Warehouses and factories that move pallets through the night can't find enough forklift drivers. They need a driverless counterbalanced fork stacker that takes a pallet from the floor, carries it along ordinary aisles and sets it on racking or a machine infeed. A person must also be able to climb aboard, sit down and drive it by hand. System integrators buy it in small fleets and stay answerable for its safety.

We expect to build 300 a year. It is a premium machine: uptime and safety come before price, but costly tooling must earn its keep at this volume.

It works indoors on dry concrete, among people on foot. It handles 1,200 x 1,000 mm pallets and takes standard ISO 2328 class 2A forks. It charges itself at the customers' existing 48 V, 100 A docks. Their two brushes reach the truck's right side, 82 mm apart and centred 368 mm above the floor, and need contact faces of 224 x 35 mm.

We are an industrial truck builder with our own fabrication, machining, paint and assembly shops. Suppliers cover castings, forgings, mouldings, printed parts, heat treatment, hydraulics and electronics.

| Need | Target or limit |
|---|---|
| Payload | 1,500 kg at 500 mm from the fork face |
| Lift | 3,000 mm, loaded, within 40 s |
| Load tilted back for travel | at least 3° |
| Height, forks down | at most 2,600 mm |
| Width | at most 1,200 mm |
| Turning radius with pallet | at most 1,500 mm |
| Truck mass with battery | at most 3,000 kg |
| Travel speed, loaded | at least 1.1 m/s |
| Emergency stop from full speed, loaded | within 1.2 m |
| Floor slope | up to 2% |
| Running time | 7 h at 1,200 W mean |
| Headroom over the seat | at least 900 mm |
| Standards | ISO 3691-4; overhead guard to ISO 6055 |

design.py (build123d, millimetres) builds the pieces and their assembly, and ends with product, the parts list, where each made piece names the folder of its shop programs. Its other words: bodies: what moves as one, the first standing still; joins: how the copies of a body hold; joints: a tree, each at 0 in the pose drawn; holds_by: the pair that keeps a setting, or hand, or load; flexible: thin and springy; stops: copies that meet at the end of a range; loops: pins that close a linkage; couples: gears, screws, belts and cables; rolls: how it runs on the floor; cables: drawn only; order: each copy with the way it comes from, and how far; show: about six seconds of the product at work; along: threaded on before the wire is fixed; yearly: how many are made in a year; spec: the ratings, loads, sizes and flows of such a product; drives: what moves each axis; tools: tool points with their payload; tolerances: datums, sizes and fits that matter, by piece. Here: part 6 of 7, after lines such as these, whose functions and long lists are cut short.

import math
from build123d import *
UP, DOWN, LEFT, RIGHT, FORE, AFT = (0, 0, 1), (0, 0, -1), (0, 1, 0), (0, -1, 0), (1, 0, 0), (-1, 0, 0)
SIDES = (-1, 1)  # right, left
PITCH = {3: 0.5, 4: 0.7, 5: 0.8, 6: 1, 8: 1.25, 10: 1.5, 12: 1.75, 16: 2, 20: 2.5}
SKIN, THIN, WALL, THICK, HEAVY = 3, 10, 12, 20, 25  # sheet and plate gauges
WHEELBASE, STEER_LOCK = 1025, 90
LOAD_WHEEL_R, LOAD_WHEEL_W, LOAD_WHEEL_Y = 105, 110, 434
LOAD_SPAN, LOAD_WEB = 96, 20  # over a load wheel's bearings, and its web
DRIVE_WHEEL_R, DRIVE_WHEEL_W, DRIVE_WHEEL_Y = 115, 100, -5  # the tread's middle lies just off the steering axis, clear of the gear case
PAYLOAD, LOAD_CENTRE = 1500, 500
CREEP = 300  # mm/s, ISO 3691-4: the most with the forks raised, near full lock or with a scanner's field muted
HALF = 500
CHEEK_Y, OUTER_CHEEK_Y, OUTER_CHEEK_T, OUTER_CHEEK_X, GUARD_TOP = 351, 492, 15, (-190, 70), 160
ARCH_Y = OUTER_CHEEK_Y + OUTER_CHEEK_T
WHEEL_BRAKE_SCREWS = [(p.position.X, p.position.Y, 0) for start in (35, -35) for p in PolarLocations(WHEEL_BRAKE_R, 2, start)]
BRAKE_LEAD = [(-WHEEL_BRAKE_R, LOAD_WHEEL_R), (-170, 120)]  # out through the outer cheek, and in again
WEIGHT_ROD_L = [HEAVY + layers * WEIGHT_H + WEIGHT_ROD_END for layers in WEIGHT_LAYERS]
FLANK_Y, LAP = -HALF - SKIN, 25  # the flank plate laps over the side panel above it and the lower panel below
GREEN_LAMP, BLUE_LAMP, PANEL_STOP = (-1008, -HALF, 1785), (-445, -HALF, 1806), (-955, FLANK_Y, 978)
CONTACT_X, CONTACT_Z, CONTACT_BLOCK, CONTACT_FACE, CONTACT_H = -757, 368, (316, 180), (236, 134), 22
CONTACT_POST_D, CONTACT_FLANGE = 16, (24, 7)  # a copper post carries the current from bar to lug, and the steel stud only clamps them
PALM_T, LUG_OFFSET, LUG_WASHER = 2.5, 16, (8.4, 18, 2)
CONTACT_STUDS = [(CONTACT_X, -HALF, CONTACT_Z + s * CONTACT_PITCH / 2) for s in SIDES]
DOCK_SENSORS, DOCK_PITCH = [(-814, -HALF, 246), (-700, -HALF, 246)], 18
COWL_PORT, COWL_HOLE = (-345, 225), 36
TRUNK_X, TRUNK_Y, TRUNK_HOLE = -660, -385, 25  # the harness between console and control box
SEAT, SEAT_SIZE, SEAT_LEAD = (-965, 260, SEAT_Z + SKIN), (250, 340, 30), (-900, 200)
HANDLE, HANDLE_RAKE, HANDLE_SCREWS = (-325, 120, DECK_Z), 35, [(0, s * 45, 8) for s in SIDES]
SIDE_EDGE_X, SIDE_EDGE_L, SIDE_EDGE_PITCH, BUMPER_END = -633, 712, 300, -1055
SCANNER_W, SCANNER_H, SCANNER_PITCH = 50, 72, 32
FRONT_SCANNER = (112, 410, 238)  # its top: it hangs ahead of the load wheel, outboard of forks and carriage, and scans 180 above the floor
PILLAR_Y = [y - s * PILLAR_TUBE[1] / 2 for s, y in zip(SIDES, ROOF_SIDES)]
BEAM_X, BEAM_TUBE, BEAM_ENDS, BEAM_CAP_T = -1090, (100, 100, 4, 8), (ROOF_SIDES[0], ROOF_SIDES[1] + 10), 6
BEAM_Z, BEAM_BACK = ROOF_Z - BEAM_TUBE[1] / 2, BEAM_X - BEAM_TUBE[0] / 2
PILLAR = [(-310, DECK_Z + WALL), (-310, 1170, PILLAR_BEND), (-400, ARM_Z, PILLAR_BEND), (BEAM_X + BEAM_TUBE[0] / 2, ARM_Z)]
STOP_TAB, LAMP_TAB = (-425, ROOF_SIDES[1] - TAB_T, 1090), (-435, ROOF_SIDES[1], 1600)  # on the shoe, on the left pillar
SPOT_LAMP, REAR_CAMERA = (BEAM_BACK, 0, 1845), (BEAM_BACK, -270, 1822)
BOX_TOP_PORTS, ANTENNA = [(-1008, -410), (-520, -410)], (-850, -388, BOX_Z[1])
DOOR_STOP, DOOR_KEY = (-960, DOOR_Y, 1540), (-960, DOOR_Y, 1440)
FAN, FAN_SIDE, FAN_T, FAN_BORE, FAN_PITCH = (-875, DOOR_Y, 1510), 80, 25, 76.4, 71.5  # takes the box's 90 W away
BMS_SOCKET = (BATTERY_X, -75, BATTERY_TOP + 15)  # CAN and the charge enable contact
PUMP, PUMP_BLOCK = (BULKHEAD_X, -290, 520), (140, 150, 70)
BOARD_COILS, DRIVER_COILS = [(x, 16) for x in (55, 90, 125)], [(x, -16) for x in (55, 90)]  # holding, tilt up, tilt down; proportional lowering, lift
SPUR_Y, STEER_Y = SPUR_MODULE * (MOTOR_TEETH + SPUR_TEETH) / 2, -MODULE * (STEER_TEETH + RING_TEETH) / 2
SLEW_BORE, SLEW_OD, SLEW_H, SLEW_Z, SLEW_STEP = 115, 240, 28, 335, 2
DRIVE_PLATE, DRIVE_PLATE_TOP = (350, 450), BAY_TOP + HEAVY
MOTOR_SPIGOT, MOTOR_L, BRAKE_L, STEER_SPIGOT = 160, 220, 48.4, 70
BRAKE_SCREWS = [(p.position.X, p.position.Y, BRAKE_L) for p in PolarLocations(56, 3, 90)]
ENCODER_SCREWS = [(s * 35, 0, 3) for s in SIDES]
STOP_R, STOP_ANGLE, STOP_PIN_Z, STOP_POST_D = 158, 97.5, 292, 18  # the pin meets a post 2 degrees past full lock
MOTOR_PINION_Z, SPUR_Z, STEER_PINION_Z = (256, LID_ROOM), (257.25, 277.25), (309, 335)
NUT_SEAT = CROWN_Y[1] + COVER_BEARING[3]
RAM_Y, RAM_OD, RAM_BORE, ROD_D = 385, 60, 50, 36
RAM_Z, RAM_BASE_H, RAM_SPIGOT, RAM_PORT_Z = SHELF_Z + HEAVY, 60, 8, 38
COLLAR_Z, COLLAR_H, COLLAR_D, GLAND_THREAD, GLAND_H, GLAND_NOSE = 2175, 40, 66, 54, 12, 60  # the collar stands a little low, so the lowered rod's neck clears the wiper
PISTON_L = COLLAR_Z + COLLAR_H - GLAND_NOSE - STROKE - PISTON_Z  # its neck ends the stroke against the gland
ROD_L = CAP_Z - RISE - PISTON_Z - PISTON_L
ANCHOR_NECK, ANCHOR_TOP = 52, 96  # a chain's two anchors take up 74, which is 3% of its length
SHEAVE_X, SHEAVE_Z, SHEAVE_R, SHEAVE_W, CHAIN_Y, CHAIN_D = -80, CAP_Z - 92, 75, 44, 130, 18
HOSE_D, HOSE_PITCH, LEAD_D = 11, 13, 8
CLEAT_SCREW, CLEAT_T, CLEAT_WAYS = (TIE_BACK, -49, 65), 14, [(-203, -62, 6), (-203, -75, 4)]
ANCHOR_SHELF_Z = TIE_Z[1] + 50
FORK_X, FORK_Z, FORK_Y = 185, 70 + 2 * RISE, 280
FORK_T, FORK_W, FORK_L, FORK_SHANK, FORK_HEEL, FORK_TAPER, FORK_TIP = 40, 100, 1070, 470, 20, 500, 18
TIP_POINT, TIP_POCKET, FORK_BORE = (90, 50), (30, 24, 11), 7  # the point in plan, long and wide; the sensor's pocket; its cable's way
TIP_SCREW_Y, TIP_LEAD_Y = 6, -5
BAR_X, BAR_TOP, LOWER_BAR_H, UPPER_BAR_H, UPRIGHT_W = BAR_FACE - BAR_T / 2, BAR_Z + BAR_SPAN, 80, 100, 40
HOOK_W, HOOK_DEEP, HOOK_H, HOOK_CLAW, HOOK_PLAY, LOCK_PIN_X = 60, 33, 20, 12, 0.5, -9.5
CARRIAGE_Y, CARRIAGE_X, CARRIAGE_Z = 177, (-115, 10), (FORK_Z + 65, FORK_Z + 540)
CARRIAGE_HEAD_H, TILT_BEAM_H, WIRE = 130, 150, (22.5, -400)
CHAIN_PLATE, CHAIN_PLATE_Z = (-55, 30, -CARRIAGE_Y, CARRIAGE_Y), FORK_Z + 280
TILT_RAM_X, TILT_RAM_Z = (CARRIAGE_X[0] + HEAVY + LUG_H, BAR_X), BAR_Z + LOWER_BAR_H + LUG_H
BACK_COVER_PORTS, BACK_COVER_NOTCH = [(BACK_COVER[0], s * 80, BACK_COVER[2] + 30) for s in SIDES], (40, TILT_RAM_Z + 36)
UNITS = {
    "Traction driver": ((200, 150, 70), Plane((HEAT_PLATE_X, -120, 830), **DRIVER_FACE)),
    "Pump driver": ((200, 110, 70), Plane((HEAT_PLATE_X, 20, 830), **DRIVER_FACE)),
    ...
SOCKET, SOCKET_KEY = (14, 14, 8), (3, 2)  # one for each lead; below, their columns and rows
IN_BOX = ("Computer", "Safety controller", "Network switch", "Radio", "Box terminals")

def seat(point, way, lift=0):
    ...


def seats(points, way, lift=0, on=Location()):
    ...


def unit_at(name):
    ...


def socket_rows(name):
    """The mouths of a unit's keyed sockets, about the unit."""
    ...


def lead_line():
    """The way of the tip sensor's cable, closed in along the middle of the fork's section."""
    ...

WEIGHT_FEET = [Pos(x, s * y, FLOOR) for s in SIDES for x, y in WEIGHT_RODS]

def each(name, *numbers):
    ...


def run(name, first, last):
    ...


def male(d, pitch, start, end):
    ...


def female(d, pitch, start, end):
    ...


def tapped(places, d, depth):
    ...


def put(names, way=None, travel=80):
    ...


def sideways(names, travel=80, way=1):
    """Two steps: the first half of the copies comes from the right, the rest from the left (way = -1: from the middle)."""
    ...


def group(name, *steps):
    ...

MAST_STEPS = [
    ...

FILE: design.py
    group("sensor arm", put(["Sensor arm-1"]), put(["Load height sensor-1"], RIGHT), put(["Arm unit screw-1", "Arm unit screw-2"], RIGHT)),
          put(["@sensor arm"], RIGHT), put(["Arm bolt-1", "Arm bolt-2"], RIGHT),
]

FORK_STEPS = [
    group("fork frame", put(["Lower bar-1"]), put(["Bar rib-1"], AFT), put(["Frame upright-1", "Frame upright-2", "Frame lug-1", "Frame lug-2"], UP), put(["Upper bar-1"], UP),
          put(["Frame ear-1", "Frame ear-2", "Back cover-1"], AFT), put(run("Grommet", 4, 5), AFT, 20), *sideways(["Tilt bush-1", "Tilt bush-2"]),
          put(["Pallet camera-1", "Pallet switch-1", "Pallet switch-2"], FORE), put(run("Bar unit screw", 1, 6), FORE), put(["Inclinometer hub-1"], AFT),
          put(["Hub screw-1", "Hub screw-2"], AFT)),
    put(["@fork frame"], FORE, 200), *sideways(["Tilt pin-1", "Tilt pin-2"], 80, -1), *sideways(["Pin shim-1", "Pin shim-2"], 20),
          *sideways(["Pin circlip-1", "Pin circlip-2"], 20), put(["Tilt pin-4"], RIGHT), put(["Pin shim-4"], LEFT, 20), put(["Pin circlip-4"], LEFT, 20),
    *[group(f"fork {k}", put(each("Fork", k)), put(each("Tip sensor", k), FORE), put(each("Tip screw", k), FORE)) for k in (1, 2)],
    *sideways(["@fork 1", "@fork 2"], 200), put(["Lock pin-1", "Lock pin-2"], UP),
    group("backrest", put(["Backrest bar-1", "Backrest bar-2"]), put(run("Backrest slat", 1, 4), FORE), *sideways(["Backrest side-1", "Backrest side-2"])),
          put(["@backrest"], UP, 450), *sideways(run("Backrest bolt", 1, 4)),
]
COVER_STEPS = [
    group("hood", put(["Hood band-1"]), put(["Hood-1"], DOWN, 400), put(["Latch keeper-1"], LEFT), put(["Seat pan-1"], FORE, 250), put(["Hood top-1"], UP, 100),
          put(["Seat pad-1"], UP, 250), put(["Seat screw-1", "Seat screw-2"], DOWN)),
    put(["@hood"], AFT, 500), {"put": [*run("Hood top screw", 1, 3), *run("Pan screw", 1, 2)], "path": [[0, 0, 400], [-500, 0, 0]]},
    put(["Hood washer-1", "Hood washer-2"], AFT), put(["Hood screw-1", "Hood screw-2"], AFT),
    {"put": ["Hood latch-1"], "path": [[-3, 0, 0], [0, 40, 0]]}, put(run("Hood latch screw", 1, 4), LEFT),
    group("box door", put(["Box door-1"]), put(run("Clinch nut", 11, 14), RIGHT), put(["Fan frame-1", "Fan rotor-1"], RIGHT),
          put(["Screen-1", "Stop legend-3", "Key switch-1"], LEFT),
          put([*run("Screen screw", 1, 4), *run("Fan screw", 1, 4), "Stop button-3"], LEFT), put(["Panel nut-6", "Panel nut-7"], RIGHT),
          *[{"put": nuts, "path": [[0, -8, 0], [s * 12, 0, 0], [0, -60, 0]]} for nuts, s in zip((["Fan nut-1", "Fan nut-2"], ["Fan nut-3", "Fan nut-4"]), SIDES)]),
    group("control box", put(["Control box-1"]), {"put": run("Clinch nut", 5, 10), "path": [[0, -20, 0], [700, 0, 0]]}, put(["Box end-1"], AFT),
          put(["Box end-2"], FORE), put(run("Grommet", 1, 3), UP, 20)),
    put(["@control box"], LEFT, 20), put(["Electronics plate-1"], LEFT, 150), put([*run("Box screw", 1, 4), *run("Standoff", 1, 4)], LEFT, 170),
          put([f"{name}-1" for name in IN_BOX] + ["Output board-1"], LEFT, 160),
    put([*run("Box unit screw", 1, 10), *run("Board screw", 1, 4)], LEFT), put(["Antenna-1"], UP), {"put": ["Panel nut-8"], "path": [[0, 0, -50], [0, 120, 0]]},
    put(["@box door"], LEFT), put(run("Door screw", 1, 6), LEFT),
    put(["Number panel-1"], RIGHT),
    group("side panel", put(["Side panel-1"]), put(["Blue lamp-1", "Status lamp-1"], RIGHT), put(["Panel nut-1", "Panel nut-2"], LEFT)),
    put(["@side panel"], RIGHT, 200), put(run("Panel washer", 1, 4), RIGHT), put(run("Panel screw", 1, 4), RIGHT), put(["Ledge screw-1", "Ledge screw-2"], UP),
    group("flank", put(["Flank plate-1"]), put(["Lower panel-1"], LEFT), put(run("Clinch nut", 1, 4), LEFT),
          put(["Stop legend-1", "Data plate-1", "Dock sensor-1", "Dock sensor-2"], RIGHT), put(["Stop button-1", *run("Dock screw", 1, 4)], RIGHT), put(["Panel nut-3"], LEFT)),
    put(["@flank"], RIGHT, 200), put(run("Panel washer", 5, 9), RIGHT), put(run("Flank screw", 1, 5), RIGHT),
    group("charging contacts", put(["Contact block-1"]), put(run("Contact bar", 1, 2), RIGHT), put(run("Contact stud", 1, 2), RIGHT),
          *[put(run(name, 1, 2), LEFT) for name in ("Contact post", "Contact lug", "Lug washer", "Contact nut")]),
    put(["@charging contacts"], RIGHT), put(["Contact washer-1", "Contact washer-2"], RIGHT), put(["Contact block screw-1", "Contact block screw-2"], RIGHT),
    *[step for k, cover in enumerate(["Right foot box-1", "Left foot box-1"], 1) for step in (
        group(f"wheel guard {k}", put(each("Wheel guard", k)), put(each("Guard top", k), UP), put(each("Guard tab", k), AFT)),
        group(f"foot box {k}", put([cover]), put(each("Foot box top", k), UP), put(each("Foot box lip", k), FORE)),
        group(f"rear scanner {k}", put(each("Scanner bracket", k)), put(each("Scanner", k) + each("Scanner window", k), AFT, 100),
            put(each("Rear scanner screw", 2 * k - 1, 2 * k), UP)))],
    *sideways(["@wheel guard 1", "@wheel guard 2"], 160), put(run("Guard screw", 1, 4), UP, 30), *sideways(run("Guard tab screw", 1, 4)),
    *sideways(["@foot box 1", "@foot box 2"], 160), put(run("Foot box screw", 1, 4), FORE),
    put(["Bumper rail-1"], AFT, 280), put(["Bumper screw-1"], AFT), *sideways(["Bumper screw-2", "Bumper screw-3"]), put(["Bumper-1"], AFT, 300),
    *sideways(["Edge rail-1", "Edge rail-2"]), *sideways(run("Edge screw", 1, 6)), *sideways(["Side edge-1", "Side edge-2"]),
    put(["@rear scanner 1", "@rear scanner 2"], AFT, 200), {"put": run("Bracket screw", 1, 4), "path": [[0, 0, 120], [-250, 0, 0]]},
]


def cable(d, *way, finish="black rubber", bend=0):
    """Straight runs and bends of over three diameters through the corners; a body's name holds for the corners after it."""
    corners, body, through = [], "frame", []
    for item in way:
        if isinstance(item, str):
            body = item
        else:
            point = Vector(*[list(corners[-1][1])[k] if v is None else v for k, v in enumerate(item[:3])])
            corners.append((body, point, item[3] if len(item) > 3 else bend or 3.2 * d))
    runs = [(b[1] - a[1]).normalized() for a, b in zip(corners, corners[1:])]
    for (body, p, r), a, b in zip(corners, runs[:1] + runs, runs + runs[-1:]):
        half = math.radians(a.get_angle(b)) / 2
        crest = [(p + (b - a).normalized() * (r / math.cos(half) - r), (a + b).normalized())] if half > 0.4 else []
        for at, heading in [(p - a * r * math.tan(half), a), *crest, (p + b * r * math.tan(half), b)]:
            if not through or (at - Vector(through[-1][1])).length > 0.5:
                through.append([body, list(at), list(heading)])
    return {"d": d, "finish": finish, "through": through}


def over_sheave(y):
    """Up behind the mast, over a sheave and down to the carriage."""
    back, front, top = SHEAVE_X - SHEAVE_R, SHEAVE_X + SHEAVE_R, SHEAVE_Z + SHEAVE_R
    return [(back, y, ANCHOR_SHELF_Z + HEAVY + ANCHOR_TOP), "inner mast", (back, y, top, SHEAVE_R), (front, y, top, SHEAVE_R),
            "carriage", (front, y, CHAIN_PLATE_Z + HEAVY + ANCHOR_TOP)]


def up_pillar(y):
    return [(c[0], y, *c[1:]) for c in PILLAR[1:-1]]


def to(x=None, y=None, z=None):
    """A cable's next corner."""
    return x, y, z


def plug(name, column, row=0, rise=23):
    """A lead's first two corners: the floor of its own socket, and straight out of it."""
    at = unit_at(name) * socket_rows(name)[row][column]
    return [tuple((at * Pos(0, 0, z)).position) for z in (-SOCKET[2], rise)]


def to_foot_port(column, y, z):
    """From the lowest row of the front terminals, down between battery and bulkhead, and across."""
    return [*plug("Front terminals", column, 2), to(z=830), to(x=-313, z=770), to(z=z), to(y=y)]


# Supply rails
#   48 V, 200 A fuse: battery, plug, isolator, fuse, main contactor; traction driver 130 A peak, pump driver 90 A; 35 mm2.
#   48 V, 30 A fuse on the heat plate: steering driver, 25 A peak; 6 mm2.
#   48 V, 100 A charge: side contacts, two-pole charge contactor, fuse, battery. Its coil's plus runs through both dock sensors and the BMS's
#   charge enable contact, its minus through the output board.
#   24 V, 15 A: converter, enabled by the key switch and fused at the deck terminals; trunks take it, with CAN and Ethernet, to the box, rear and front terminals.
#   The fan runs from the box terminals whenever the key is on. Neither pole is tied to the chassis.
# Drivers and inputs; each lead is a multicore cable with its supply and return, and ends in a keyed plug
#   Sockets taken: front terminals 20 of 24, box 18 of 21, deck 16 of 18, rear 10 of 14, fork hub 6 of 7.
#   Traction driver: three motor phases, and by the rear terminals the encoder and the motor's brake.
#   Pump driver: pump motor, lift selector (shut while the forks tilt) and, by its current output, the proportional lowering valve.
#   Steering driver: steering motor with its encoder, and by the rear terminals the zero switch.
#   Output board, switched by the safety controller: holding valve, two tilt coils, charge contactor, lamps, sounder.
#   The load comes down only with both the holding and the lowering valve open; the second loses its supply with the main contactor.
#   Safety controller: three stop buttons, contact edges, four scanners, key switch, seat switch, and the pressure sensor, which stops lifting at 110% of the
#   rated load. It drops the main contactor, the motor's brake and, by the front terminals, both load wheel brakes.
#   Its speed monitor reads, by the terminals and trunks, both channels of the traction encoder, the mast switch, the height encoder and the steering angle.
#   It allows only CREEP with the forks over 500 up, past 45 degrees of lock, and while forks or a low pallet stand in the front scanners' fields.
#   Laden, it allows 1,150 mm/s at most.
#   A stop is ramped by the traction driver under its watch (IEC 61800-5-2 SS1); the brakes fall at rest, or at once on overspeed or loss of power.
#   In an emergency stop with the forks low, the load wheel brakes fall at once.
#   Network switch: computer, safety controller, screen, radio and three cameras; the pallet camera's pairs run through the fork hub and its hybrid lead.
#   Computer, by CAN: handle, height encoder, load height sensor, and the fork hub with its tip sensors and pallet switches.
#   BMS, by the battery plug's auxiliary contacts and the deck terminals: state of charge and current limits go by CAN to the computer, which sets the charger by radio.
RED, ORANGE, STUD_Z, STUD_X = "red rubber", "orange rubber", 1070, -921
CABLES = [
    *[cable(CHAIN_D, *over_sheave(s * CHAIN_Y), finish="blackened steel") for s in SIDES],
    cable(1, (*WIRE, RAM_Z + UNITS["Height encoder"][0][2]), "carriage", (*WIRE, CARRIAGE_Z[1] - 29), finish="stainless steel"),
    cable(15, (-692, -228, 555), (-692, -228, 775), (-298, -228, 775), (-298, -228, 420), (-298, -25, 420), (-205, -25, 420)),
    *[cable(HOSE_D, (-185, s * 35, 420), (-185, s * 120, 420), (-158, s * 220, 438), (-158, s * RAM_Y, 438), (-117.5, s * RAM_Y, 438)) for s in SIDES],
    *[cable(HOSE_D, (x, y, 555), (x, y, z), (turn, y, z), (turn, port, z), (-155, port, z), (-155, port, 900), (-155, s * HOSE_PITCH, 1020), *over_sheave(s * HOSE_PITCH),
            (-5, s * HOSE_PITCH, 1540), "tilt barrel", (TILT_RAM_X[0] + end, 0, 1450), (TILT_RAM_X[0] + end, 0, TILT_RAM_Z + 41))
      for s, x, y, z, turn, port, end in ((-1, -690, -345, 830, -370, -48, 36), (1, -706, -357, 845, -385, -30, 100))],
    # 48 V
    cable(11, (-485, -180, 720), (-485, -180, 817), (-610, -180, 817), (-610, -28, 817), (-535, -28, 817), finish=RED),
    cable(11, (-485, -120, 720), (-485, -120, 843), (-585, -120, 843), (-585, -28, 843), (-535, -28, 843)),
    cable(11, (-435, -28, 817), (-395, -28, 817), (-395, -150, 817), (-452, -150, 930), (-452, -150, STUD_Z), (-514, -150, STUD_Z), finish=RED),
    *[cable(11, (*a, STUD_Z), (*b, STUD_Z), finish=RED) for a, b in (((-556, -150), (-621, -150)), ((-658, -153), (-629, -217)), ((-554, -208), (-623, -220)))],
    cable(11, (-661, -220, STUD_Z), (-722, -220, STUD_Z), (-722, -220, 910), (STUD_X, -220, 910), (STUD_X, -124, 910), finish=RED),
    cable(11, (-435, -28, 843), (-398, -28, 843), (-398, -105, 870), (-600, -105, 870), (-720, -245, 870), (STUD_X, -245, 870), (STUD_X, -124, 870)),
    cable(11, (STUD_X, -116, 910), (STUD_X, 16, 905), finish=RED), cable(11, (STUD_X, -116, 870), (STUD_X, 16, 855)),
    cable(5, (-918, 24, 905), to(y=76), to(z=705), to(y=172), to(z=652.5), to(x=-886), finish=RED),
    cable(5, *plug("Steering driver", 2), to(y=172, z=627.5), to(x=-886), finish=RED),
    cable(5, *plug("Steering driver", 3, rise=31), to(y=69, z=690), to(z=855), to(y=24)),
    *[cable(9, (STUD_X, -116, 790 + 40 * k), to(y=-85), to(x=-948, y=15 * k - 15), to(z=587), finish=ORANGE) for k in (-1, 0, 1)],
    *[cable(9, (STUD_X, 24, z), to(y=70), to(x=x), to(z=high), to(y=PUMP[1]), to(x=end), to(z=801), finish=ORANGE)
      for x, z, high, end in ((-980, 805, 930, -775), (-995, 755, 945, -725))],
    *[cable(11, (CONTACT_X, CONTACT_FLANGE[1] + 16 - HALF, stud[2] + LUG_OFFSET), to(y=y), to(z=800), to(x=x), to(y=end), to(z=STUD_Z), to(x=-516), finish=finish)
      for stud, y, x, end, finish in zip(CONTACT_STUDS, (-418, -436), (-465, -450), (-232.5, -207.5), ("black rubber", RED))],
    cable(11, (-550, -236, STUD_Z), (-550, -275, 1085), (-722, -275, 1085), (-722, -275, 868), (-932, -275, 868), (-932, -150, 868), (-923, -123, 870)),
    # BMS: battery to plug, plug to deck terminals
    cable(5, (*BMS_SOCKET[:2], BMS_SOCKET[2] - SOCKET[2]), to(z=780), to(x=-562), to(y=-36, z=790), to(z=830), to(x=-535)),
    cable(5, *plug("Deck terminals", 7, 1, 40), to(x=-446, y=-315), to(z=960), to(x=-415, y=-70), to(z=830), to(y=-36), to(x=-435)),
    # from the deck terminals: 48 V plus and minus, converter in and out, contactor coils
    cable(5, *plug("Deck terminals", 4, 1, 31), (-627, -224, STUD_Z), finish=RED),
    cable(5, *plug("Deck terminals", 8, 1), to(x=-436, y=-330), to(z=950), to(x=-416, y=-38), to(z=852), to(x=-435)),
    *[cable(6, *plug("Deck terminals", column, 0, 30), to(x=x, y=-325), to(z=1046)) for column, x in ((5, -543), (6, -525))],
    *[cable(4, *plug("Deck terminals", column, 1, 16), to(x=x, y=-320), to(y=-235), (end, -235, 1050)) for column, x, end in ((5, -592, -612), (6, -583, -565))],
    # trunks
    cable(15, *plug("Deck terminals", 0), (TRUNK_X, TRUNK_Y, 1400), *plug("Box terminals", 2, 1, 58)[::-1]),
    cable(10, *plug("Deck terminals", 0, 1, 34), to(x=-732), to(z=895), (-862, -325, 895), (-862, -207, 890), to(z=780), to(x=-912, z=720), to(z=640),
          *plug("Rear terminals", 5, 0, 35)[::-1]),
    cable(10, *plug("Deck terminals", 8, 0, 34), to(x=-450), to(z=930), *plug("Front terminals", 0, 1, 78)[::-1]),
    # from the deck terminals: dock sensors, stop button, valve coils
    *[cable(4, *plug("Deck terminals", 1 + k, 0, 20 + 8 * k), to(x=-660, y=-408), to(x=u), to(z=965), (x, -468, 880), to(z=z), to(y=y))
      for k, (u, (x, y, z)) in enumerate(zip((-712, -720), DOCK_SENSORS[::-1]))],
    cable(4, *plug("Deck terminals", 3, 0, 36), to(x=-640, y=-400), to(x=-730), to(z=965), (-790, -393, 940), to(x=PANEL_STOP[0]), to(y=-425, z=PANEL_STOP[2]), to(y=FLANK_Y + 37)),
    *[cable(4, *plug("Deck terminals", 1 + k, 1), to(x=-665, y=8 * k - 350), to(x=-710), to(z=965), to(x=-669 - 8 * k, z=945), to(y=-135), (PUMP[0] + x, -135, 700),
            to(z=PUMP[2] + z), to(y=-155)) for k, (x, z) in enumerate(BOARD_COILS[::-1])],
    # from the pump driver: lowering and lift coils
    *[cable(4, *plug("Pump driver", k, rise=16 + 8 * k), to(x=-872 - 8 * k, y=-50), to(y=-199), to(z=950), to(y=-240 - 10 * k), to(x=PUMP[0] + x - 20), to(y=-122),
            (PUMP[0] + x, -122, 700), to(z=PUMP[2] + z), to(y=-155)) for k, (x, z) in enumerate(DRIVER_COILS)],
    # from the rear terminals: seat switch, encoder, brake, zero switch, three drivers, rear scanners; steering motor
    cable(4, *plug("Rear terminals", 3, 1, 55), to(y=-60), to(z=716), to(y=150), (*SEAT_LEAD, 716), to(z=SEAT[2])),
    cable(5, *plug("Rear terminals", 5, 1, 70), (-WHEELBASE, -95, 675), to(y=-28)),
    cable(5, *plug("Rear terminals", 4, 1, 70), (-WHEELBASE, -95, 642), to(y=-64)),
    cable(4, *plug("Rear terminals", 1, 1, 16), to(y=0), to(z=440), (-900, STOP_R, 440), to(x=-WHEELBASE), to(z=DRIVE_PLATE_TOP + 12)),
    cable(5, *plug("Rear terminals", 6, 0, 20), *plug("Traction driver", 0)[::-1]),
    cable(5, *plug("Rear terminals", 6, 1, 20), *plug("Pump driver", 2, rise=70)[::-1]),
    cable(5, *plug("Rear terminals", 2, 1, 33), *plug("Steering driver", 1)[::-1]),
    *[cable(4, *plug("Rear terminals", column, 0, 26), to(y=s * 224), to(x=-1191), to(z=197), (-1177, s * 300, 197), (-1165, s * 345, 197),
            (-1163, s * 392, 197), (-1195, s * 400, 160), (-1186, s * 425, 156)) for s, column in zip(SIDES, (1, 0))],
    cable(8, *plug("Steering driver", 0, rise=30), to(y=-70), (-950, STEER_Y, 580), to(x=-995)),
    # from the front terminals: rear camera, spot lamp, sounder, left lamps and stop button, handle
    *[cable(5, *plug("Front terminals", k, 0, 20 + 7 * k), to(y=y), to(x=PILLAR[0][0], z=975), *up_pillar(y), *end) for k, y, end in (
        (1, PILLAR_Y[0], [to(x=-1100), (-1100, *REAR_CAMERA[1:]), REAR_CAMERA]),
        (0, PILLAR_Y[0] + 7, [to(x=-1075), (-1075, *SPOT_LAMP[1:]), SPOT_LAMP]),
        (2, PILLAR_Y[0] - 7, [to(x=-1125), to(z=1790), to(y=-280), to(x=BEAM_X, z=BEAM_Z), to(y=BEAM_ENDS[0] + 32)]))],
    cable(5, *plug("Front terminals", 6, 0, 27), to(y=60), (PILLAR[0][0], PILLAR_Y[1], 930), *up_pillar(PILLAR_Y[1]), to(x=-1064), to(y=385), to(x=BEAM_X, z=BEAM_Z),
          to(y=BEAM_ENDS[1] - 32)),
    cable(5, *plug("Front terminals", 4, 0, 41), to(y=COWL_PORT[1]), to(z=STOP_TAB[2]), to(x=STOP_TAB[0], y=390), to(y=STOP_TAB[1] - 33)),
    cable(5, *plug("Front terminals", 5, 0, 34), to(y=COWL_PORT[1]), to(z=1060), (-325, 366, 1180), (-376, 366, 1560), to(x=LAMP_TAB[0], z=LAMP_TAB[2]), to(y=LAMP_TAB[1] - 34)),
    cable(5, *plug("Front terminals", 7, 0, 20), to(y=HANDLE[1]), to(z=HANDLE[2])),
    # front scanners, load wheel brakes, pressure sensor, contact edges in series, height encoder, mast switch, mast camera, load height sensor
    *[cable(5, *to_foot_port(column, s * 445, 266), to(x=10), (45, s * FRONT_SCANNER[1], 222), to(x=FRONT_SCANNER[0] - SCANNER_W / 2)) for s, column in zip(SIDES, (1, 7))],
    *[cable(4, *to_foot_port(column, s * 436, 255), to(x=-225), to(z=z1), to(x=x1), to(y=s * (ARCH_Y + 7)), to(x=x0, z=z0), to(y=s * OUTER_CHEEK_Y))
      for s, column in zip(SIDES, (3, 6)) for (x0, z0), (x1, z1) in [BRAKE_LEAD]],
    cable(4, *plug("Front terminals", 5, 1, 28), to(y=-69), to(x=-230), to(z=560), (-185, 0, 510), to(z=480)),
    *[cable(4, *to_foot_port(column, s * 425, 245), to(x=-240), to(z=104), to(y=s * 514), to(z=57), to(x=SIDE_EDGE_X + SIDE_EDGE_L / 2)) for s, column in zip(SIDES, (4, 5))],
    *[cable(4, (SIDE_EDGE_X - SIDE_EDGE_L / 2, s * 507, 66), (BUMPER_END, s * 507, 66)) for s in SIDES],
    cable(5, *to_foot_port(0, -430, 280), to(x=-125), to(z=430), to(x=17.5)),
    cable(4, *plug("Front terminals", 7, 1, 16), to(y=-82), to(x=-250), to(z=325), to(y=-235), to(x=-175)),
    cable(6, *plug("Front terminals", 4, 1, 35), to(y=CLEAT_WAYS[0][1]), to(x=CLEAT_WAYS[0][0]), to(z=2130), (-255, 0, 2200), to(z=2244)),
    cable(4, *plug("Front terminals", 6, 1, 22), to(y=CLEAT_WAYS[1][1]), to(x=CLEAT_WAYS[1][0]), to(z=2035), to(y=-421), (-145, -421, 2041), to(x=-20), to(x=0, y=-438), to(x=25, z=2028), to(x=48)),
    # to the fork hub, and from it: pallet camera and switches, tip sensors
    cable(LEAD_D, *plug("Front terminals", 3, 1, 44), to(y=-18), to(x=-225), (-174, 0, 1040), (-155, 0, 1120), *over_sheave(0), to(z=1548), to(x=50),
          "fork frame", *plug("Inclinometer hub", 3, rise=32)[::-1]),
    *[cable(5, "fork frame", *plug("Inclinometer hub", column, rise=20), to(z=1550), (85, port[1] + aside, 1440), to(z=port[2]), to(x=135), to(x=160, y=y), to(z=1333))
      for column, y, aside in ((1, -130, 0), (4, 40, -4), (5, 130, 4)) for port in [BACK_COVER_PORTS[y > 0]]],
    *[cable(4, "fork frame", *plug("Inclinometer hub", 3 + 3 * s, rise=16), to(y=s * 100), to(x=96, z=1720), to(x=FORK_X - FORK_T / 2), to(y=y),
            *[(FORK_X + c[0], y, FORK_Z + c[1], *c[2:]) for c in lead_line()[1:]]) for s in SIDES for y in [s * FORK_Y + TIP_LEAD_Y]],
    # in the control box: the board's outputs, supply and inputs; controller, computer, switch, radio, antenna, screen, stop button, key, fan; the panel's lamps
    *[cable(3, *plug("Box terminals", 6 - k // 2, 1 + k % 2, 12 + 4 * k), to(x=12 * k - 774, z=1401), to(y=-460)) for k in range(8)],
    cable(5, *plug("Box terminals", 6, 0, 18), to(x=-795, z=1417), to(y=-458)), cable(5, (-731, -460, 1452), (-731, -438, 1452), (-731, -438, 1510)),
    cable(5, *plug("Box terminals", 5, 0, 18), to(x=-812, z=1455), to(y=-452, z=1525), to(x=-785)),
    cable(6, *plug("Box terminals", 3, 0, 20), to(z=1460)), cable(5, (-830, -440, 1560), (-785, -440, 1560)), cable(5, (-675, -460, 1565), (-630, -460, 1565)),
    cable(5, (-585, -460, 1537.5), (-585, -460, 1497.5)), cable(3, *plug("Radio", 0, rise=62), to(x=-620, z=1500), to(z=1588), (*ANTENNA[:2], 1588), to(z=1624)),
    cable(5, *plug("Network switch", 1, 1), (-610, -400, 1520), to(y=-376)),
    cable(5, *plug("Network switch", 1, 0, 20), to(z=1622), to(x=-808), to(z=1590), to(x=-830)),
    cable(8, *plug("Box terminals", 2, 0, 43), to(x=-900, z=1455), to(x=-555, z=1420), *plug("Network switch", 3, 1, 48)[::-1]),  # the three cameras' leads
    cable(4, *plug("Box terminals", 0, 1), to(x=-1005), to(y=-400, z=1440), to(z=DOOR_STOP[2]), to(x=DOOR_STOP[0]), to(y=-381)),
    cable(4, *plug("Box terminals", 0, 0, 15), (DOOR_KEY[0], -400, DOOR_KEY[2]), to(y=-382)),
    cable(3, *plug("Box terminals", 4, 0, 73), to(z=FAN[2] - FAN_SIDE / 2)),
    cable(4, *plug("Box terminals", 0, 2), to(x=-1020), to(z=1560), (*BOX_TOP_PORTS[0], 1620), to(z=GREEN_LAMP[2]), to(y=-462)),
    cable(4, *plug("Box terminals", 1, 2, 33), to(z=1352), to(x=BOX_TOP_PORTS[1][0]), to(z=1658), to(x=BLUE_LAMP[0], y=-440), to(z=BLUE_LAMP[2]), to(y=-462)),
]

LOCKED = "zinc steel, dry thread lock patch"
ROLLER_BODIES = ["frame"] * 2 + ["carriage"] * 4 + ["inner mast"] * 2
STEER_AXIS = [-WHEELBASE, 0, SLEW_Z + SLEW_H / 2]
LOAD_POINTS = [[FORK_X + LOAD_CENTRE, s * FORK_Y, FORK_Z] for s in SIDES]
CREEP_TURN = math.floor(math.degrees(CREEP / DRIVE_WHEEL_R))  # of the drive wheel, in a second


def hinge(name, on, moves, at, axis, **more):
    return {"name": name, "type": "hinge", "on": on, "moves": moves, "at": list(at), "axis": axis, **more}


product = {
    "name": "Driverless counterbalanced forklift stacker",
    "yearly": 300,
    "pieces": {
        "Base plate": {"folder": "base_plate", "material": "structural steel S355", "finish": "#5d696f paint", "threads": tapped(WEIGHT_FEET, 20, HEAVY)},
        "Front bulkhead": {"folder": "front_bulkhead", "material": "structural steel S355", "finish": "#5d696f paint"},
        "Rear bulkhead": {"folder": "rear_bulkhead", "material": "structural steel S355", "finish": "#5d696f paint"},
        "Centre wall": {"folder": "centre_wall", "material": "structural steel S355", "finish": "#5d696f paint"},
        "Right frame": {"folder": "right_frame", "material": "structural steel S355", "finish": "#5d696f paint"},
        "Left frame": {"folder": "left_frame", "material": "structural steel S355", "finish": "#5d696f paint"},
        "Cowl": {"folder": "cowl", "material": "structural steel S355", "finish": "#5d696f paint"},
        "Deck rail": {"folder": "deck_rail", "material": "structural steel S355", "finish": "#5d696f paint"},
        "Step": {"folder": "step", "material": "mild steel S235", "finish": "#5d696f paint"},
        "Skirt": {"folder": "skirt", "material": "mild steel S235", "finish": "#5d696f paint"},
        "Hood post": {"folder": "hood_post", "material": "mild steel S235", "finish": "#5d696f paint"},
        "Bay wall": {"folder": "bay_wall", "material": "structural steel S355", "finish": "#5d696f paint"},
        "Mast cheek": {"folder": "mast_cheek", "material": "structural steel S355", "finish": "#5d696f paint"},
        "Outer cheek": {"folder": "outer_cheek", "material": "structural steel S355", "finish": "#5d696f paint"},
        "Arch plate": {"folder": "arch_plate", "material": "structural steel S355", "finish": "#5d696f paint"},
        "Guard post": {"folder": "guard_post", "material": "mild steel S235", "finish": "#5d696f paint"},
        "Battery guide": {"folder": "battery_guide", "material": "mild steel S235", "finish": "#5d696f paint"},
        "Step mat": {"folder": "step_mat", "material": "rubber", "finish": "black rubber"},
        "Counterweight": {"folder": "counterweight", "material": "mild steel S235", "finish": "black paint"},
        "Trim weight": {"folder": "trim_weight", "material": "mild steel S235", "finish": "#5d696f paint"},
        "Weight rod": {"bought": f"ROD M20x{WEIGHT_ROD_L[0]}"},
        "Short weight rod": {"bought": f"ROD M20x{WEIGHT_ROD_L[1]}"},
        "Weight washer": {"bought": "ISO7089 M20"},
        "Weight nut": {"bought": "ISO4032 M20"},
        "Load hub": {"bought": "polyurethane load wheel 210 x 110 on an iron hub, spigot and holes for a brake, 2300 kg", "material": "ductile iron", "finish": "grey paint", "grams": 8000},
        "Load tyre": {"bought": "polyurethane load wheel 210 x 110 on an iron hub, spigot and holes for a brake, 2300 kg", "material": "polyurethane", "finish": "#3a3835 plastic",
            "grams": 1500},
        "Load bearing inner": {"bought": "ball bearing 6405-2RS C3, 25 x 80 x 21", "material": "bearing steel 100Cr6", "finish": "ground steel", "grams": 160},
        "Load bearing outer": {"bought": "ball bearing 6405-2RS C3, 25 x 80 x 21", "material": "bearing steel 100Cr6", "finish": "ground steel", "grams": 370},
        "Wheel spacer": {"folder": "wheel_spacer", "material": "mild steel S235", "finish": "zinc steel"},
        "Bearing spacer": {"folder": "bearing_spacer", "material": "mild steel S235", "finish": "zinc steel"},
        "Load axle": {"folder": "load_axle", "material": "alloy steel 42CrMo4", "finish": "blackened steel"},
        "Axle keeper": {"folder": "axle_keeper", "material": "mild steel S235", "finish": "zinc steel"},
        "Keeper bolt": {"bought": "ISO4017 M8x16", "finish": LOCKED},
        "Wheel brake body": {"bought": "fail-safe multi-disc load wheel brake 142 x 48, bore 25, 120 N m, 24 V 30 W", "material": "steel", "finish": "zinc steel", "grams": 1970,
            "threads": tapped(seats(WHEEL_BRAKE_SCREWS, UP, OUTER_CHEEK_Y - LOAD_WHEEL_Y), 6, 12)},
        "Wheel brake disc": {"bought": "fail-safe multi-disc load wheel brake 142 x 48, bore 25, 120 N m, 24 V 30 W", "material": "steel", "finish": "blackened steel", "grams": 1000,
            "threads": tapped(seats(WHEEL_BRAKE_SCREWS, DOWN, -LOAD_WEB / 2), 6, 12)},
        "Wheel brake screw": {"bought": "ISO4762 M6x25", "finish": LOCKED},
        "Disc screw": {"bought": "ISO4762 M6x30", "finish": LOCKED},
        "Drive plate": {"folder": "drive_plate", "material": "structural steel S355", "finish": "zinc steel",
            "threads": [{**thread, "pitch": 1} for thread in tapped([Pos(0, STOP_R, DRIVE_PLATE_TOP)], 12, HEAVY)]},
        "Drive bolt": {"bought": "hex flange bolt M12 x 40, class 8.8, zinc plated, DIN 6921", "material": "steel, class 8.8", "finish": LOCKED, "grams": 57,
            "threads": male(12, PITCH[12], -4, -40)},
        "Slewing outer": {"bought": "sealed slewing ring bearing 115 x 240 x 30, bolted, static 135 kN", "material": "bearing steel 100Cr6",
            "finish": "ground steel", "grams": 4200},
        "Slewing inner": {"bought": "sealed slewing ring bearing 115 x 240 x 30, bolted, static 135 kN", "material": "bearing steel 100Cr6",
            "finish": "ground steel", "grams": 2800},
        "Slewing screw": {"bought": "ISO4762 M10x35", "finish": LOCKED},
        "Ring screw": {"bought": "ISO4762 M10x55", "finish": LOCKED},
        "Steering gear": {"folder": "steering_gear", "material": "steel C45", "finish": "blackened steel"},
        "Gear lid": {"folder": "gear_lid", "material": "ductile iron", "finish": "black paint"},
        "Gear case": {"folder": "gear_case", "material": "ductile iron", "finish": "black paint"},
        "Side cover": {"folder": "side_cover", "material": "ductile iron", "finish": "black paint"},
        "Lid screw": {"bought": "ISO4762 M8x55", "finish": LOCKED},
        "Lid dowel": {"bought": "ISO2338 8x16"},
        "Plug ring": {"bought": "flat sealing ring DIN 7603 12 x 15.5 x 1.5, copper, for M12", "material": "copper", "finish": "copper", "grams": 1},
        "Oil plug": {"bought": "screw plug DIN908 M12x1.5, steel, hexagon socket 6", "material": "mild steel S235", "finish": "zinc steel", "grams": 13.4,
            "threads": male(12, 1.5, -2.25, -12)},
        "Breather plug": {"bought": "gearbox breather plug M12 x 1.5 with splash baffle", "material": "brass", "finish": "brass", "grams": 28, "threads": male(12, 1.5, -2, -9)},
        "Pinion shim": {"bought": "shim washer DIN 988 30 x 42 x 0.5", "material": "steel", "finish": "bright steel", "grams": 2.7},
        "Cover shim": {"bought": "shim washer DIN 988 63 x 80 x 0.5", "material": "steel", "finish": "bright steel", "grams": 7.4},
        "Crown shim": {"bought": "shim washer DIN 988 40 x 50 x 0.5", "material": "steel", "finish": "bright steel", "grams": 2.8},
        "Steering stop pin": {"bought": "hardened dowel pin ISO 8734 12 m6 x 40", "material": "bearing steel 100Cr6", "finish": "ground steel", "grams": 35},
        "Steering stop post": {"folder": "steering_stop_post", "material": "alloy steel 42CrMo4", "finish": "blackened steel"},
        "Zero switch": {"bought": "inductive proximity switch M12 x 1, 24 V", "material": "brass", "finish": "nickel", "grams": 35, "threads": male(12, 1, 12, -53)},
        "Switch nut": {"bought": "thin lock nut M12 x 1", "material": "brass", "finish": "nickel", "grams": 4, "threads": female(12, 1, 0, 4)},
        "Cover screw": {"bought": "ISO4762 M6x20", "finish": LOCKED},
        "Cover O-ring": {"bought": "ORING 155x3"},
        "Wheel shaft seal": {"bought": "rotary shaft seal 50 x 68 x 8, type A, nbr", "material": "rubber NBR", "finish": "black rubber", "grams": 23},
        "Wheel bearing cup": {"bought": "taper roller bearing 33208, 40 x 80 x 32", "material": "bearing steel 100Cr6", "finish": "ground steel", "grams": 240},
        "Wheel bearing cone": {"bought": "taper roller bearing 33208, 40 x 80 x 32", "material": "bearing steel 100Cr6", "finish": "ground steel", "grams": 490},
        "Cover bearing cup": {"bought": "taper roller bearing 30208, 40 x 80 x 19.75", "material": "bearing steel 100Cr6", "finish": "ground steel", "grams": 139},
        "Cover bearing cone": {"bought": "taper roller bearing 30208, 40 x 80 x 19.75", "material": "bearing steel 100Cr6", "finish": "ground steel", "grams": 281},
        "Pinion bearing cup": {"bought": "taper roller bearing 30206, 30 x 62 x 17.25", "material": "bearing steel 100Cr6", "finish": "ground steel", "grams": 80},
        "Pinion bearing cone": {"bought": "taper roller bearing 30206, 30 x 62 x 17.25", "material": "bearing steel 100Cr6", "finish": "ground steel", "grams": 150},
        "Bearing retainer": {"folder": "bearing_retainer", "material": "steel C45", "finish": "blackened steel"},
        "Retainer screw": {"bought": "ISO10642 M5x16", "finish": LOCKED},
        "Wheel shaft": {"folder": "wheel_shaft", "material": "alloy steel 42CrMo4", "finish": "ground steel", "threads": male(35, 1.5, NUT_SEAT + 1, NUT_SEAT + 12)},
        "Crown spacer": {"folder": "crown_spacer", "material": "steel C45", "finish": "blackened steel"},
        "Crown wheel": {"bought": "spiral bevel gear, module 3.5, 42 teeth, bore 40, case hardened", "material": "case-hardening steel 16MnCr5", "finish": "ground steel",
            "grams": 2100},
        "Bevel pinion": {"bought": "spiral bevel pinion shaft, module 3.5, 9 teeth, case hardened", "material": "case-hardening steel 16MnCr5", "finish": "ground steel",
            "grams": 600, "threads": male(20, 1, DRIVE_WHEEL_R - SPUR_Z[1] + 0.5, DRIVE_WHEEL_R - SPUR_Z[1] - 7)},
        "Crown key": {"bought": "parallel key DIN6885 A 12 x 8 x 32, steel C45", "material": "steel C45", "finish": "bright steel", "grams": 22.1},
        "Shaft nut": {"bought": "shaft nut KM7, M35 x 1.5, set with high-strength thread lock", "material": "steel", "finish": "blackened steel", "grams": 55,
            "threads": female(35, 1.5, 0, 8)},
        "Drive hub": {"bought": "polyurethane drive wheel 230 x 100 on an iron hub, five holes, 2100 kg", "material": "cast iron", "finish": "grey paint", "grams": 7000},
        "Drive tyre": {"bought": "polyurethane drive wheel 230 x 100 on an iron hub, five holes, 2100 kg", "material": "polyurethane", "finish": "#3a3835 plastic",
            "grams": 1500},
        "Wheel bolt": {"bought": "ISO4017 M10x25", "finish": LOCKED},
        "Spur gear": {"folder": "spur_gear", "material": "case-hardening steel 16MnCr5", "finish": "bright steel"},
        "Spur key": {"bought": "parallel key DIN6885 A 8 x 7 x 18, steel C45", "material": "steel C45", "finish": "bright steel", "grams": 7.3},
        "Pinion nut": {"bought": "shaft nut KM4, M20 x 1, set with high-strength thread lock", "material": "steel", "finish": "blackened steel", "grams": 19,
            "threads": female(20, 1, 0, 6)},
        "Traction stator": {"bought": "traction motor 48 V 2200 W, 7 N m rated, 18 N m peak, 3000 rpm", "material": "aluminium", "finish": "aluminium",
            "grams": 13000, "threads": tapped(seats(BRAKE_SCREWS, UP, MOTOR_L - BRAKE_L), 6, 15)},
        "Traction rotor": {"bought": "traction motor 48 V 2200 W, 7 N m rated, 18 N m peak, 3000 rpm", "material": "steel", "finish": "bright steel", "grams": 6000},
        "Motor screw": {"bought": "ISO4762 M8x25", "finish": LOCKED},
        "Motor bearing inner": {"bought": "BEARING 6204"},
        "Motor bearing outer": {"bought": "BEARING 6204"},
        "Motor pinion": {"folder": "motor_pinion", "material": "case-hardening steel 16MnCr5", "finish": "bright steel"},
        "Motor key": {"bought": "parallel key DIN6885 A 5 x 5 x 14, steel C45", "material": "steel C45", "finish": "bright steel", "grams": 2.5},
        "Motor circlip": {"bought": "shaft circlip DIN 471 20 x 1.2, groove 19 x 1.3", "material": "spring steel", "finish": "blackened spring steel", "grams": 1.2,
            "flexible": True},
        "Bore circlip": {"bought": "bore circlip DIN 472 47 x 1.75, groove 49.5 x 1.85", "material": "spring steel", "finish": "blackened spring steel", "grams": 6.3,
            "flexible": True},
        "Input seal": {"bought": "rotary shaft seal 20 x 47 x 7, type A, nbr", "material": "rubber NBR", "finish": "black rubber", "grams": 14},
        "Motor coupling": {"bought": "Oldham coupling 50 x 36, keyed bores 16, 30 N m, 0.5 offset", "material": "steel", "finish": "blackened steel", "grams": 380},
        "Brake body": {"bought": "fail-safe motor brake with encoder mount, 16 N m, 24 V 30 W", "material": "mild steel S235", "finish": "zinc steel",
            "grams": 2340, "threads": tapped(seats(ENCODER_SCREWS, UP, BRAKE_L - 3), 4, 8)},
        "Brake disc": {"bought": "fail-safe motor brake with encoder mount, 16 N m, 24 V 30 W", "material": "steel", "finish": "blackened steel", "grams": 260},
        "Brake key": {"bought": "parallel key DIN6885 A 6 x 6 x 20, steel C45", "material": "steel C45", "finish": "bright steel", "grams": 5.2},
        "Brake screw": {"bought": "ISO4762 M6x60", "finish": LOCKED},
        "Traction encoder": {"bought": "two-channel magnetic safety encoder, 1024 lines, 24 V", "material": "aluminium", "finish": "black plastic", "grams": 140},
        "Encoder screw": {"bought": "ISO4762 M4x8", "finish": LOCKED},
        "Steering motor": {"bought": "servo gear motor 48 V 400 W with planetary reducer and absolute encoder, output 40 N m at 86 rpm", "material": "aluminium",
            "finish": "black paint", "grams": 4600},
        "Steering output": {"bought": "servo gear motor 48 V 400 W with planetary reducer and absolute encoder, output 40 N m at 86 rpm", "material": "steel",
            "finish": "bright steel", "grams": 420},
        "Steering motor screw": {"bought": "ISO4762 M6x20", "finish": LOCKED},
        "Steering pinion": {"folder": "steering_pinion", "material": "case-hardening steel 16MnCr5", "finish": "bright steel"},
        "Steering key": {"bought": "parallel key DIN6885 A 6 x 6 x 20, steel C45", "material": "steel C45", "finish": "bright steel", "grams": 5.2},
        "Steering circlip": {"bought": "shaft circlip DIN 471 20 x 1.2, groove 19 x 1.3", "material": "spring steel", "finish": "blackened spring steel",
            "grams": 1.2, "flexible": True},
        "Outer rail": {"folder": "outer_rail", "material": "structural steel S355", "finish": "#4b555d paint"},
        "Mast tie": {"folder": "mast_tie", "material": "structural steel S355", "finish": "#4b555d paint"},
        "Head tie": {"folder": "head_tie", "material": "structural steel S355", "finish": "#4b555d paint"},
        "Foot beam": {"folder": "foot_beam", "material": "structural steel S355", "finish": "#4b555d paint"},
        "Anchor shelf": {"folder": "anchor_shelf", "material": "structural steel S355", "finish": "#4b555d paint"},
        "Mast brace": {"folder": "mast_brace", "material": "structural steel S355", "finish": "#5d696f paint"},
        "Cylinder shelf": {"folder": "cylinder_shelf", "material": "structural steel S355", "finish": "#4b555d paint"},
        "Clamp block": {"folder": "clamp_block", "material": "mild steel S235", "finish": "#4b555d paint"},
        "Mast shim": {"folder": "mast_shim", "material": "stainless steel 304", "finish": "stainless steel"},
        "Mast foot bolt": {"bought": "hex flange bolt M12 x 40, class 8.8, zinc plated, DIN 6921", "material": "steel, class 8.8", "finish": LOCKED, "grams": 57,
            "threads": male(12, PITCH[12], -4, -40)},
        "Brace bolt": {"bought": "hex flange bolt M16 x 50, class 8.8, zinc plated, DIN 6921", "material": "steel, class 8.8", "finish": LOCKED, "grams": 128,
            "threads": male(16, PITCH[16], -4, -50)},
        "Mast dowel": {"bought": "hardened dowel pin ISO 8734 16 m6 x 40", "material": "bearing steel 100Cr6", "finish": "ground steel", "grams": 63},
        "Head block": {"folder": "head_block", "material": "structural steel S355", "finish": "#4b555d paint"},
        "Head block screw": {"bought": "ISO10642 M10x30", "finish": LOCKED},
        "Roller stub": {"folder": "roller_stub", "material": "structural steel S355", "finish": "#4b555d paint"},
        "Foot stub": {"folder": "foot_stub", "material": "structural steel S355", "finish": "#4b555d paint"},
        "Roller inner": {"bought": "sealed mast roller bearing 35 x 89.6 x 25, 30 kN", "material": "bearing steel 100Cr6", "finish": "ground steel", "grams": 190},

        "Roller outer": {"bought": "sealed mast roller bearing 35 x 89.6 x 25, 30 kN", "material": "bearing steel 100Cr6", "finish": "ground steel", "grams": 780},
        "Roller circlip": {"bought": "shaft circlip DIN 471 35 x 1.5, groove 33 x 1.6", "material": "spring steel", "finish": "blackened spring steel",
            "grams": 3.7, "flexible": True},
        "Pad shim": {"bought": "shim washer DIN 988 17 x 24 x 1", "material": "steel", "finish": "bright steel", "grams": 1.8},
        "Wear pad": {"folder": "wear_pad", "material": "acetal (POM)", "finish": "#e6e0b8 plastic"},
        "Cylinder base": {"folder": "cylinder_base", "material": "structural steel S355", "finish": "#4b555d paint"},
        "Cylinder tube": {"folder": "cylinder_tube", "material": "structural steel S355", "finish": "#4b555d paint"},
        "Cylinder collar": {"folder": "cylinder_collar", "material": "structural steel S355", "finish": "#4b555d paint", "threads": female(GLAND_THREAD, 1.5, 18,
            COLLAR_H)},
        "Gland": {"folder": "gland", "material": "steel C45", "finish": "blackened steel", "threads": male(GLAND_THREAD, 1.5, -3, -20)},
        "Rod guide": {"bought": "wrapped composite bush 36 x 40 x 30", "material": "steel", "finish": "bronze", "grams": 54},
        "Rod seal": {"bought": "hydraulic rod seal 36 x 46 x 7, polyurethane u-cup, 400 bar", "material": "TPU", "finish": "blue rubber", "grams": 4},
        "Rod wiper": {"bought": "metal-cased rod wiper seal 36 x 46 x 7", "material": "rubber NBR", "finish": "blue rubber", "grams": 10},
        "Piston": {"folder": "piston", "material": "ductile iron", "finish": "bright steel", "threads": male(16, 2, PISTON_L + 4, PISTON_L + 24)},
        "Piston seal": {"bought": "hydraulic rod seal 40 x 50 x 7, polyurethane u-cup, 400 bar", "material": "TPU", "finish": "blue rubber", "grams": 5},
        "Piston rod": {"folder": "piston_rod", "material": "hardened shaft steel", "finish": "chrome", "threads": female(16, 2, 0, 28) + female(16, 2, ROD_L - 28,
            ROD_L)},
        "Rod bolt": {"bought": "hex flange bolt M16 x 50, class 8.8, zinc plated, DIN 6921", "material": "steel, class 8.8", "finish": LOCKED, "grams": 128,
            "threads": male(16, PITCH[16], -4, -50)},
        "Cylinder foot bolt": {"bought": "hex flange bolt M12 x 40, class 8.8, zinc plated, DIN 6921", "material": "steel, class 8.8", "finish": LOCKED,
            "grams": 57, "threads": male(12, PITCH[12], -4, -40)},
        "Burst valve": {"bought": "hose-burst valve with hose fitting, M16 x 1.5, 250 bar", "material": "steel", "finish": "zinc steel", "grams": 75,
            "threads": male(16, 1.5, 0, -12)},
        "Port seal": {"bought": "bonded sealing washer 16.7 x 24 x 1.5 for M16, steel with an NBR lip", "material": "steel", "finish": "zinc steel", "grams": 2.5},
        "Cylinder breather": {"bought": "sintered vent plug M5", "material": "brass", "finish": "brass", "grams": 3, "threads": male(5, 0.8, 0, -4)},
        "Cylinder strap": {"folder": "cylinder_strap", "material": "mild steel S235", "finish": "#4b555d paint"},
        "Strap bolt": {"bought": "ISO4017 M8x16", "finish": LOCKED},
        "Sensor arm": {"folder": "sensor_arm", "material": "mild steel S235", "finish": "zinc steel"},
        "Arm bolt": {"bought": "ISO4017 M8x20", "finish": LOCKED},
        "Camera post": {"folder": "camera_post", "material": "mild steel S235", "finish": "#4b555d paint"},
        "Camera shelf": {"folder": "camera_shelf", "material": "mild steel S235", "finish": "#4b555d paint"},
        "Post bolt": {"bought": "ISO4017 M8x16", "finish": LOCKED},
        "Chain anchor": {"bought": "leaf chain anchor bolt M16 for BL634, with clevis pin", "material": "steel", "finish": "zinc steel", "grams": 335,
            "threads": male(16, 2, ANCHOR_NECK, -60)},
        "Anchor nut": {"bought": "ISO4032 M16"},
        "Anchor lock nut": {"bought": "ISO4032 M16"},
        "Inner flange": {"folder": "inner_flange", "material": "structural steel S355", "finish": "#4b555d paint"},
        "Inner web": {"folder": "inner_web", "material": "structural steel S355", "finish": "#4b555d paint"},
        "Inner tie": {"folder": "inner_tie", "material": "structural steel S355", "finish": "#4b555d paint"},
        "Cap plate": {"folder": "cap_plate", "material": "structural steel S355", "finish": "#4b555d paint"},
        "Cap band": {"folder": "cap_band", "material": "structural steel S355", "finish": "#4b555d paint"},
        "Cap rib": {"folder": "cap_rib", "material": "structural steel S355", "finish": "#4b555d paint"},
        "Sheave hanger": {"folder": "sheave_hanger", "material": "structural steel S355", "finish": "#4b555d paint"},
        "Sheave shaft": {"folder": "sheave_shaft", "material": "alloy steel 42CrMo4", "finish": "blackened steel"},
        "Sheave circlip": {"bought": "shaft circlip DIN 471 25 x 1.2, groove 23.9 x 1.3", "material": "spring steel", "finish": "blackened spring steel",
            "grams": 1.9, "flexible": True},
        "Chain sheave": {"folder": "chain_sheave", "material": "steel C45", "finish": "blackened steel"},
        "Hose pulley": {"folder": "hose_pulley", "material": "acetal (POM)", "finish": "black plastic"},
        "Sheave bearing inner": {"bought": "ball bearing 6305-2RS C3, 25 x 62 x 17", "material": "bearing steel 100Cr6", "finish": "ground steel", "grams": 70},
        "Sheave bearing outer": {"bought": "ball bearing 6305-2RS C3, 25 x 62 x 17", "material": "bearing steel 100Cr6", "finish": "ground steel", "grams": 160},
        "Sheave spacer": {"folder": "sheave_spacer", "material": "mild steel S235", "finish": "zinc steel"},
        "Sheave shim": {"bought": "support washer DIN 988 25 x 35 x 2", "material": "steel", "finish": "bright steel", "grams": 7},
        "Carriage plate": {"folder": "carriage_plate", "material": "structural steel S355", "finish": "#5d696f paint"},
        "Carriage head": {"folder": "carriage_head", "material": "structural steel S355", "finish": "#5d696f paint"},
        "Chain plate": {"folder": "chain_plate", "material": "structural steel S355", "finish": "#5d696f paint"},
        "Tilt beam": {"folder": "tilt_beam", "material": "structural steel S355", "finish": "#5d696f paint"},
        "Carriage ear": {"folder": "carriage_ear", "material": "structural steel S355", "finish": "#5d696f paint"},
        "Top stop": {"folder": "top_stop", "material": "structural steel S355", "finish": "#4b555d paint"},
        "Stop dog": {"folder": "stop_dog", "material": "steel C45", "finish": "zinc steel"},
        "Dog screw": {"bought": "ISO4762 M10x35", "finish": LOCKED},
        "Cylinder lug": {"folder": "cylinder_lug", "material": "structural steel S355", "finish": "#5d696f paint"},
        "Frame lug": {"folder": "frame_lug", "material": "structural steel S355", "finish": "#5d696f paint"},
        "Tilt barrel": {"bought": "hydraulic cylinder 63/32 x 36, eye ends for 22 mm pins, 180 bar, with load-holding valves", "material": "steel",
            "finish": "black paint", "grams": 2800},
        "Tilt rod": {"bought": "hydraulic cylinder 63/32 x 36, eye ends for 22 mm pins, 180 bar, with load-holding valves", "material": "steel", "finish": "chrome",
            "grams": 1400},
        "Tilt pin": {"folder": "tilt_pin", "material": "alloy steel 42CrMo4", "finish": "blackened steel"},
        "Pin shim": {"bought": "shim washer DIN 988 22 x 30 x 1.2", "material": "steel", "finish": "bright steel", "grams": 3},
        "Pin circlip": {"bought": "shaft circlip DIN 471 22 x 1.2, groove 21 x 1.3", "material": "spring steel", "finish": "blackened spring steel", "grams": 1.5,
            "flexible": True},
        "Upper bar": {"folder": "upper_bar", "material": "structural steel S355", "finish": "#5d696f paint"},
        "Lower bar": {"folder": "lower_bar", "material": "structural steel S355", "finish": "#5d696f paint"},
        "Bar rib": {"folder": "bar_rib", "material": "structural steel S355", "finish": "#5d696f paint"},
        "Frame upright": {"folder": "frame_upright", "material": "structural steel S355", "finish": "#5d696f paint"},
        "Back cover": {"folder": "back_cover", "material": "mild steel S235", "finish": "#5d696f paint"},
        "Frame ear": {"folder": "frame_ear", "material": "structural steel S355", "finish": "#5d696f paint"},
        "Tilt bush": {"bought": "wrapped composite bush 22 x 25 x 25", "material": "steel", "finish": "bronze", "grams": 20},
        "Backrest side": {"folder": "backrest_side", "material": "mild steel S235", "finish": "#5d696f paint"},
        "Backrest bar": {"folder": "backrest_bar", "material": "mild steel S235", "finish": "#5d696f paint"},
        "Backrest slat": {"folder": "backrest_slat", "material": "mild steel S235", "finish": "#5d696f paint"},
        "Backrest bolt": {"bought": "hex flange bolt M12 x 30, class 8.8, zinc plated, DIN 6921", "material": "steel, class 8.8", "finish": LOCKED, "grams": 49,
            "threads": male(12, PITCH[12], -4, -30)},
        "Fork": {"bought": "forged sensor fork 100 x 40 x 1070, ISO 2328 class 2A, 1000 kg at 500 mm to ISO 2330, with tip pocket and closed cable way",
            "material": "alloy steel 42CrMo4", "finish": "black paint", "grams": 44000,
            "threads": tapped([seat((FORK_L - TIP_POCKET[0], TIP_SCREW_Y, -FORK_TIP / 2), FORE)], 4, 10)
            + [{**thread, "pitch": 1.5} for thread in tapped([Pos(LOCK_PIN_X - FORK_T, 0, BAR_TOP - FORK_Z + HOOK_H)], 12, HOOK_H)]},
        "Lock pin": {"bought": "spring-loaded fork lock pin M12 x 1.5, pin 10", "material": "steel", "finish": "zinc steel", "grams": 60, "threads": male(12, 1.5,
            0, 2 - HOOK_H)},
        "Tip sensor": {"bought": "photoelectric fork tip sensor 24 V", "material": "ABS", "finish": "#b02018 plastic", "grams": 12},
        "Tip screw": {"bought": "ISO4762 M4x30", "finish": LOCKED},
        "Roof pillar": {"folder": "roof_pillar", "material": "structural steel S355", "finish": "#4b555d paint"},
        "Pillar foot": {"folder": "pillar_foot", "material": "mild steel S235", "finish": "#4b555d paint"},
        "Pillar sole": {"folder": "pillar_sole", "material": "mild steel S235", "finish": "#4b555d paint"},
        "Pillar shoe": {"folder": "pillar_shoe", "material": "structural steel S355", "finish": "#4b555d paint"},
        "Roof stay": {"folder": "roof_stay", "material": "structural steel S355", "finish": "#4b555d paint"},
        "Stay pad": {"folder": "stay_pad", "material": "mild steel S235", "finish": "#4b555d paint"},
        "Roof tie": {"folder": "roof_tie", "material": "mild steel S235", "finish": "#4b555d paint"},
        "Roof beam": {"folder": "roof_beam", "material": "mild steel S235", "finish": "#4b555d paint"},
        "Beam cap": {"folder": "beam_cap", "material": "mild steel S235", "finish": "#4b555d paint"},
        "Roof plate": {"folder": "roof_plate", "material": "mild steel S235", "finish": "#4b555d paint"},
        "Button tab": {"folder": "button_tab", "material": "mild steel S235", "finish": "#4b555d paint"},
        "Panel ledge": {"folder": "panel_ledge", "material": "mild steel S235", "finish": "#4b555d paint"},
        "Pillar bolt": {"bought": "hex flange bolt M10 x 25, class 8.8, zinc plated, DIN 6921", "material": "steel, class 8.8", "finish": LOCKED, "grams": 29,
            "threads": male(10, PITCH[10], -4, -25)},
        "Shoe bolt": {"bought": "hex flange bolt M16 x 30, class 8.8, zinc plated, DIN 6921", "material": "steel, class 8.8", "finish": LOCKED, "grams": 98,
            "threads": male(16, PITCH[16], -4, -30)},
        "Stay bolt": {"bought": "hex flange bolt M10 x 20, class 8.8, zinc plated, DIN 6921", "material": "steel, class 8.8", "finish": LOCKED, "grams": 26,
            "threads": male(10, PITCH[10], -4, -20)},
        "Mast guard": {"folder": "mast_guard", "material": "PC", "finish": "clear"},
        "Pane bush": {"bought": "flanged spacer bush 6.4 x 10 x 5, flange 20 x 1.6", "material": "steel", "finish": "zinc steel", "grams": 5},
        "Pane screw": {"bought": "ISO7380 M6x12", "finish": "zinc steel, nylon patch"},
        "Side panel": {"folder": "side_panel", "material": "mild steel S235", "finish": "#5d696f paint"},
        "Flank plate": {"folder": "flank_plate", "material": "mild steel S235", "finish": "#5d696f paint"},
        "Lower panel": {"folder": "lower_panel", "material": "mild steel S235", "finish": "#5d696f paint"},
        "Number panel": {"folder": "number_panel", "material": "acrylic", "finish": "#383d49 plastic"},
        "Data plate": {"folder": "data_plate", "material": "aluminium 5052-H32", "finish": "aluminium"},
        "Panel washer": {"bought": "ISO7089 M8"},
        "Panel screw": {"bought": "ISO4762 M8x14", "finish": LOCKED},
        "Flank screw": {"bought": "ISO4762 M8x16", "finish": LOCKED},
        "Ledge screw": {"bought": "ISO7380 M6x12", "finish": LOCKED},
        "Contact block": {"folder": "contact_block", "material": "PA12", "finish": "black plastic"},
        "Contact bar": {"folder": "contact_bar", "material": "copper", "finish": "silver"},
        "Contact post": {"folder": "contact_post", "material": "copper", "finish": "silver"},
        "Contact stud": {"bought": "ISO10642 M8x45"},
        "Contact nut": {"bought": "ISO4032 M8"},
        "Contact lug": {"bought": "right-angled cable lug 35 mm2, M8", "material": "copper", "finish": "copper", "grams": 16},
        "Lug washer": {"bought": "conical washer DIN 6796 8.4 x 18 x 2, tightened flat", "material": "spring steel", "finish": "zinc steel", "grams": 3},
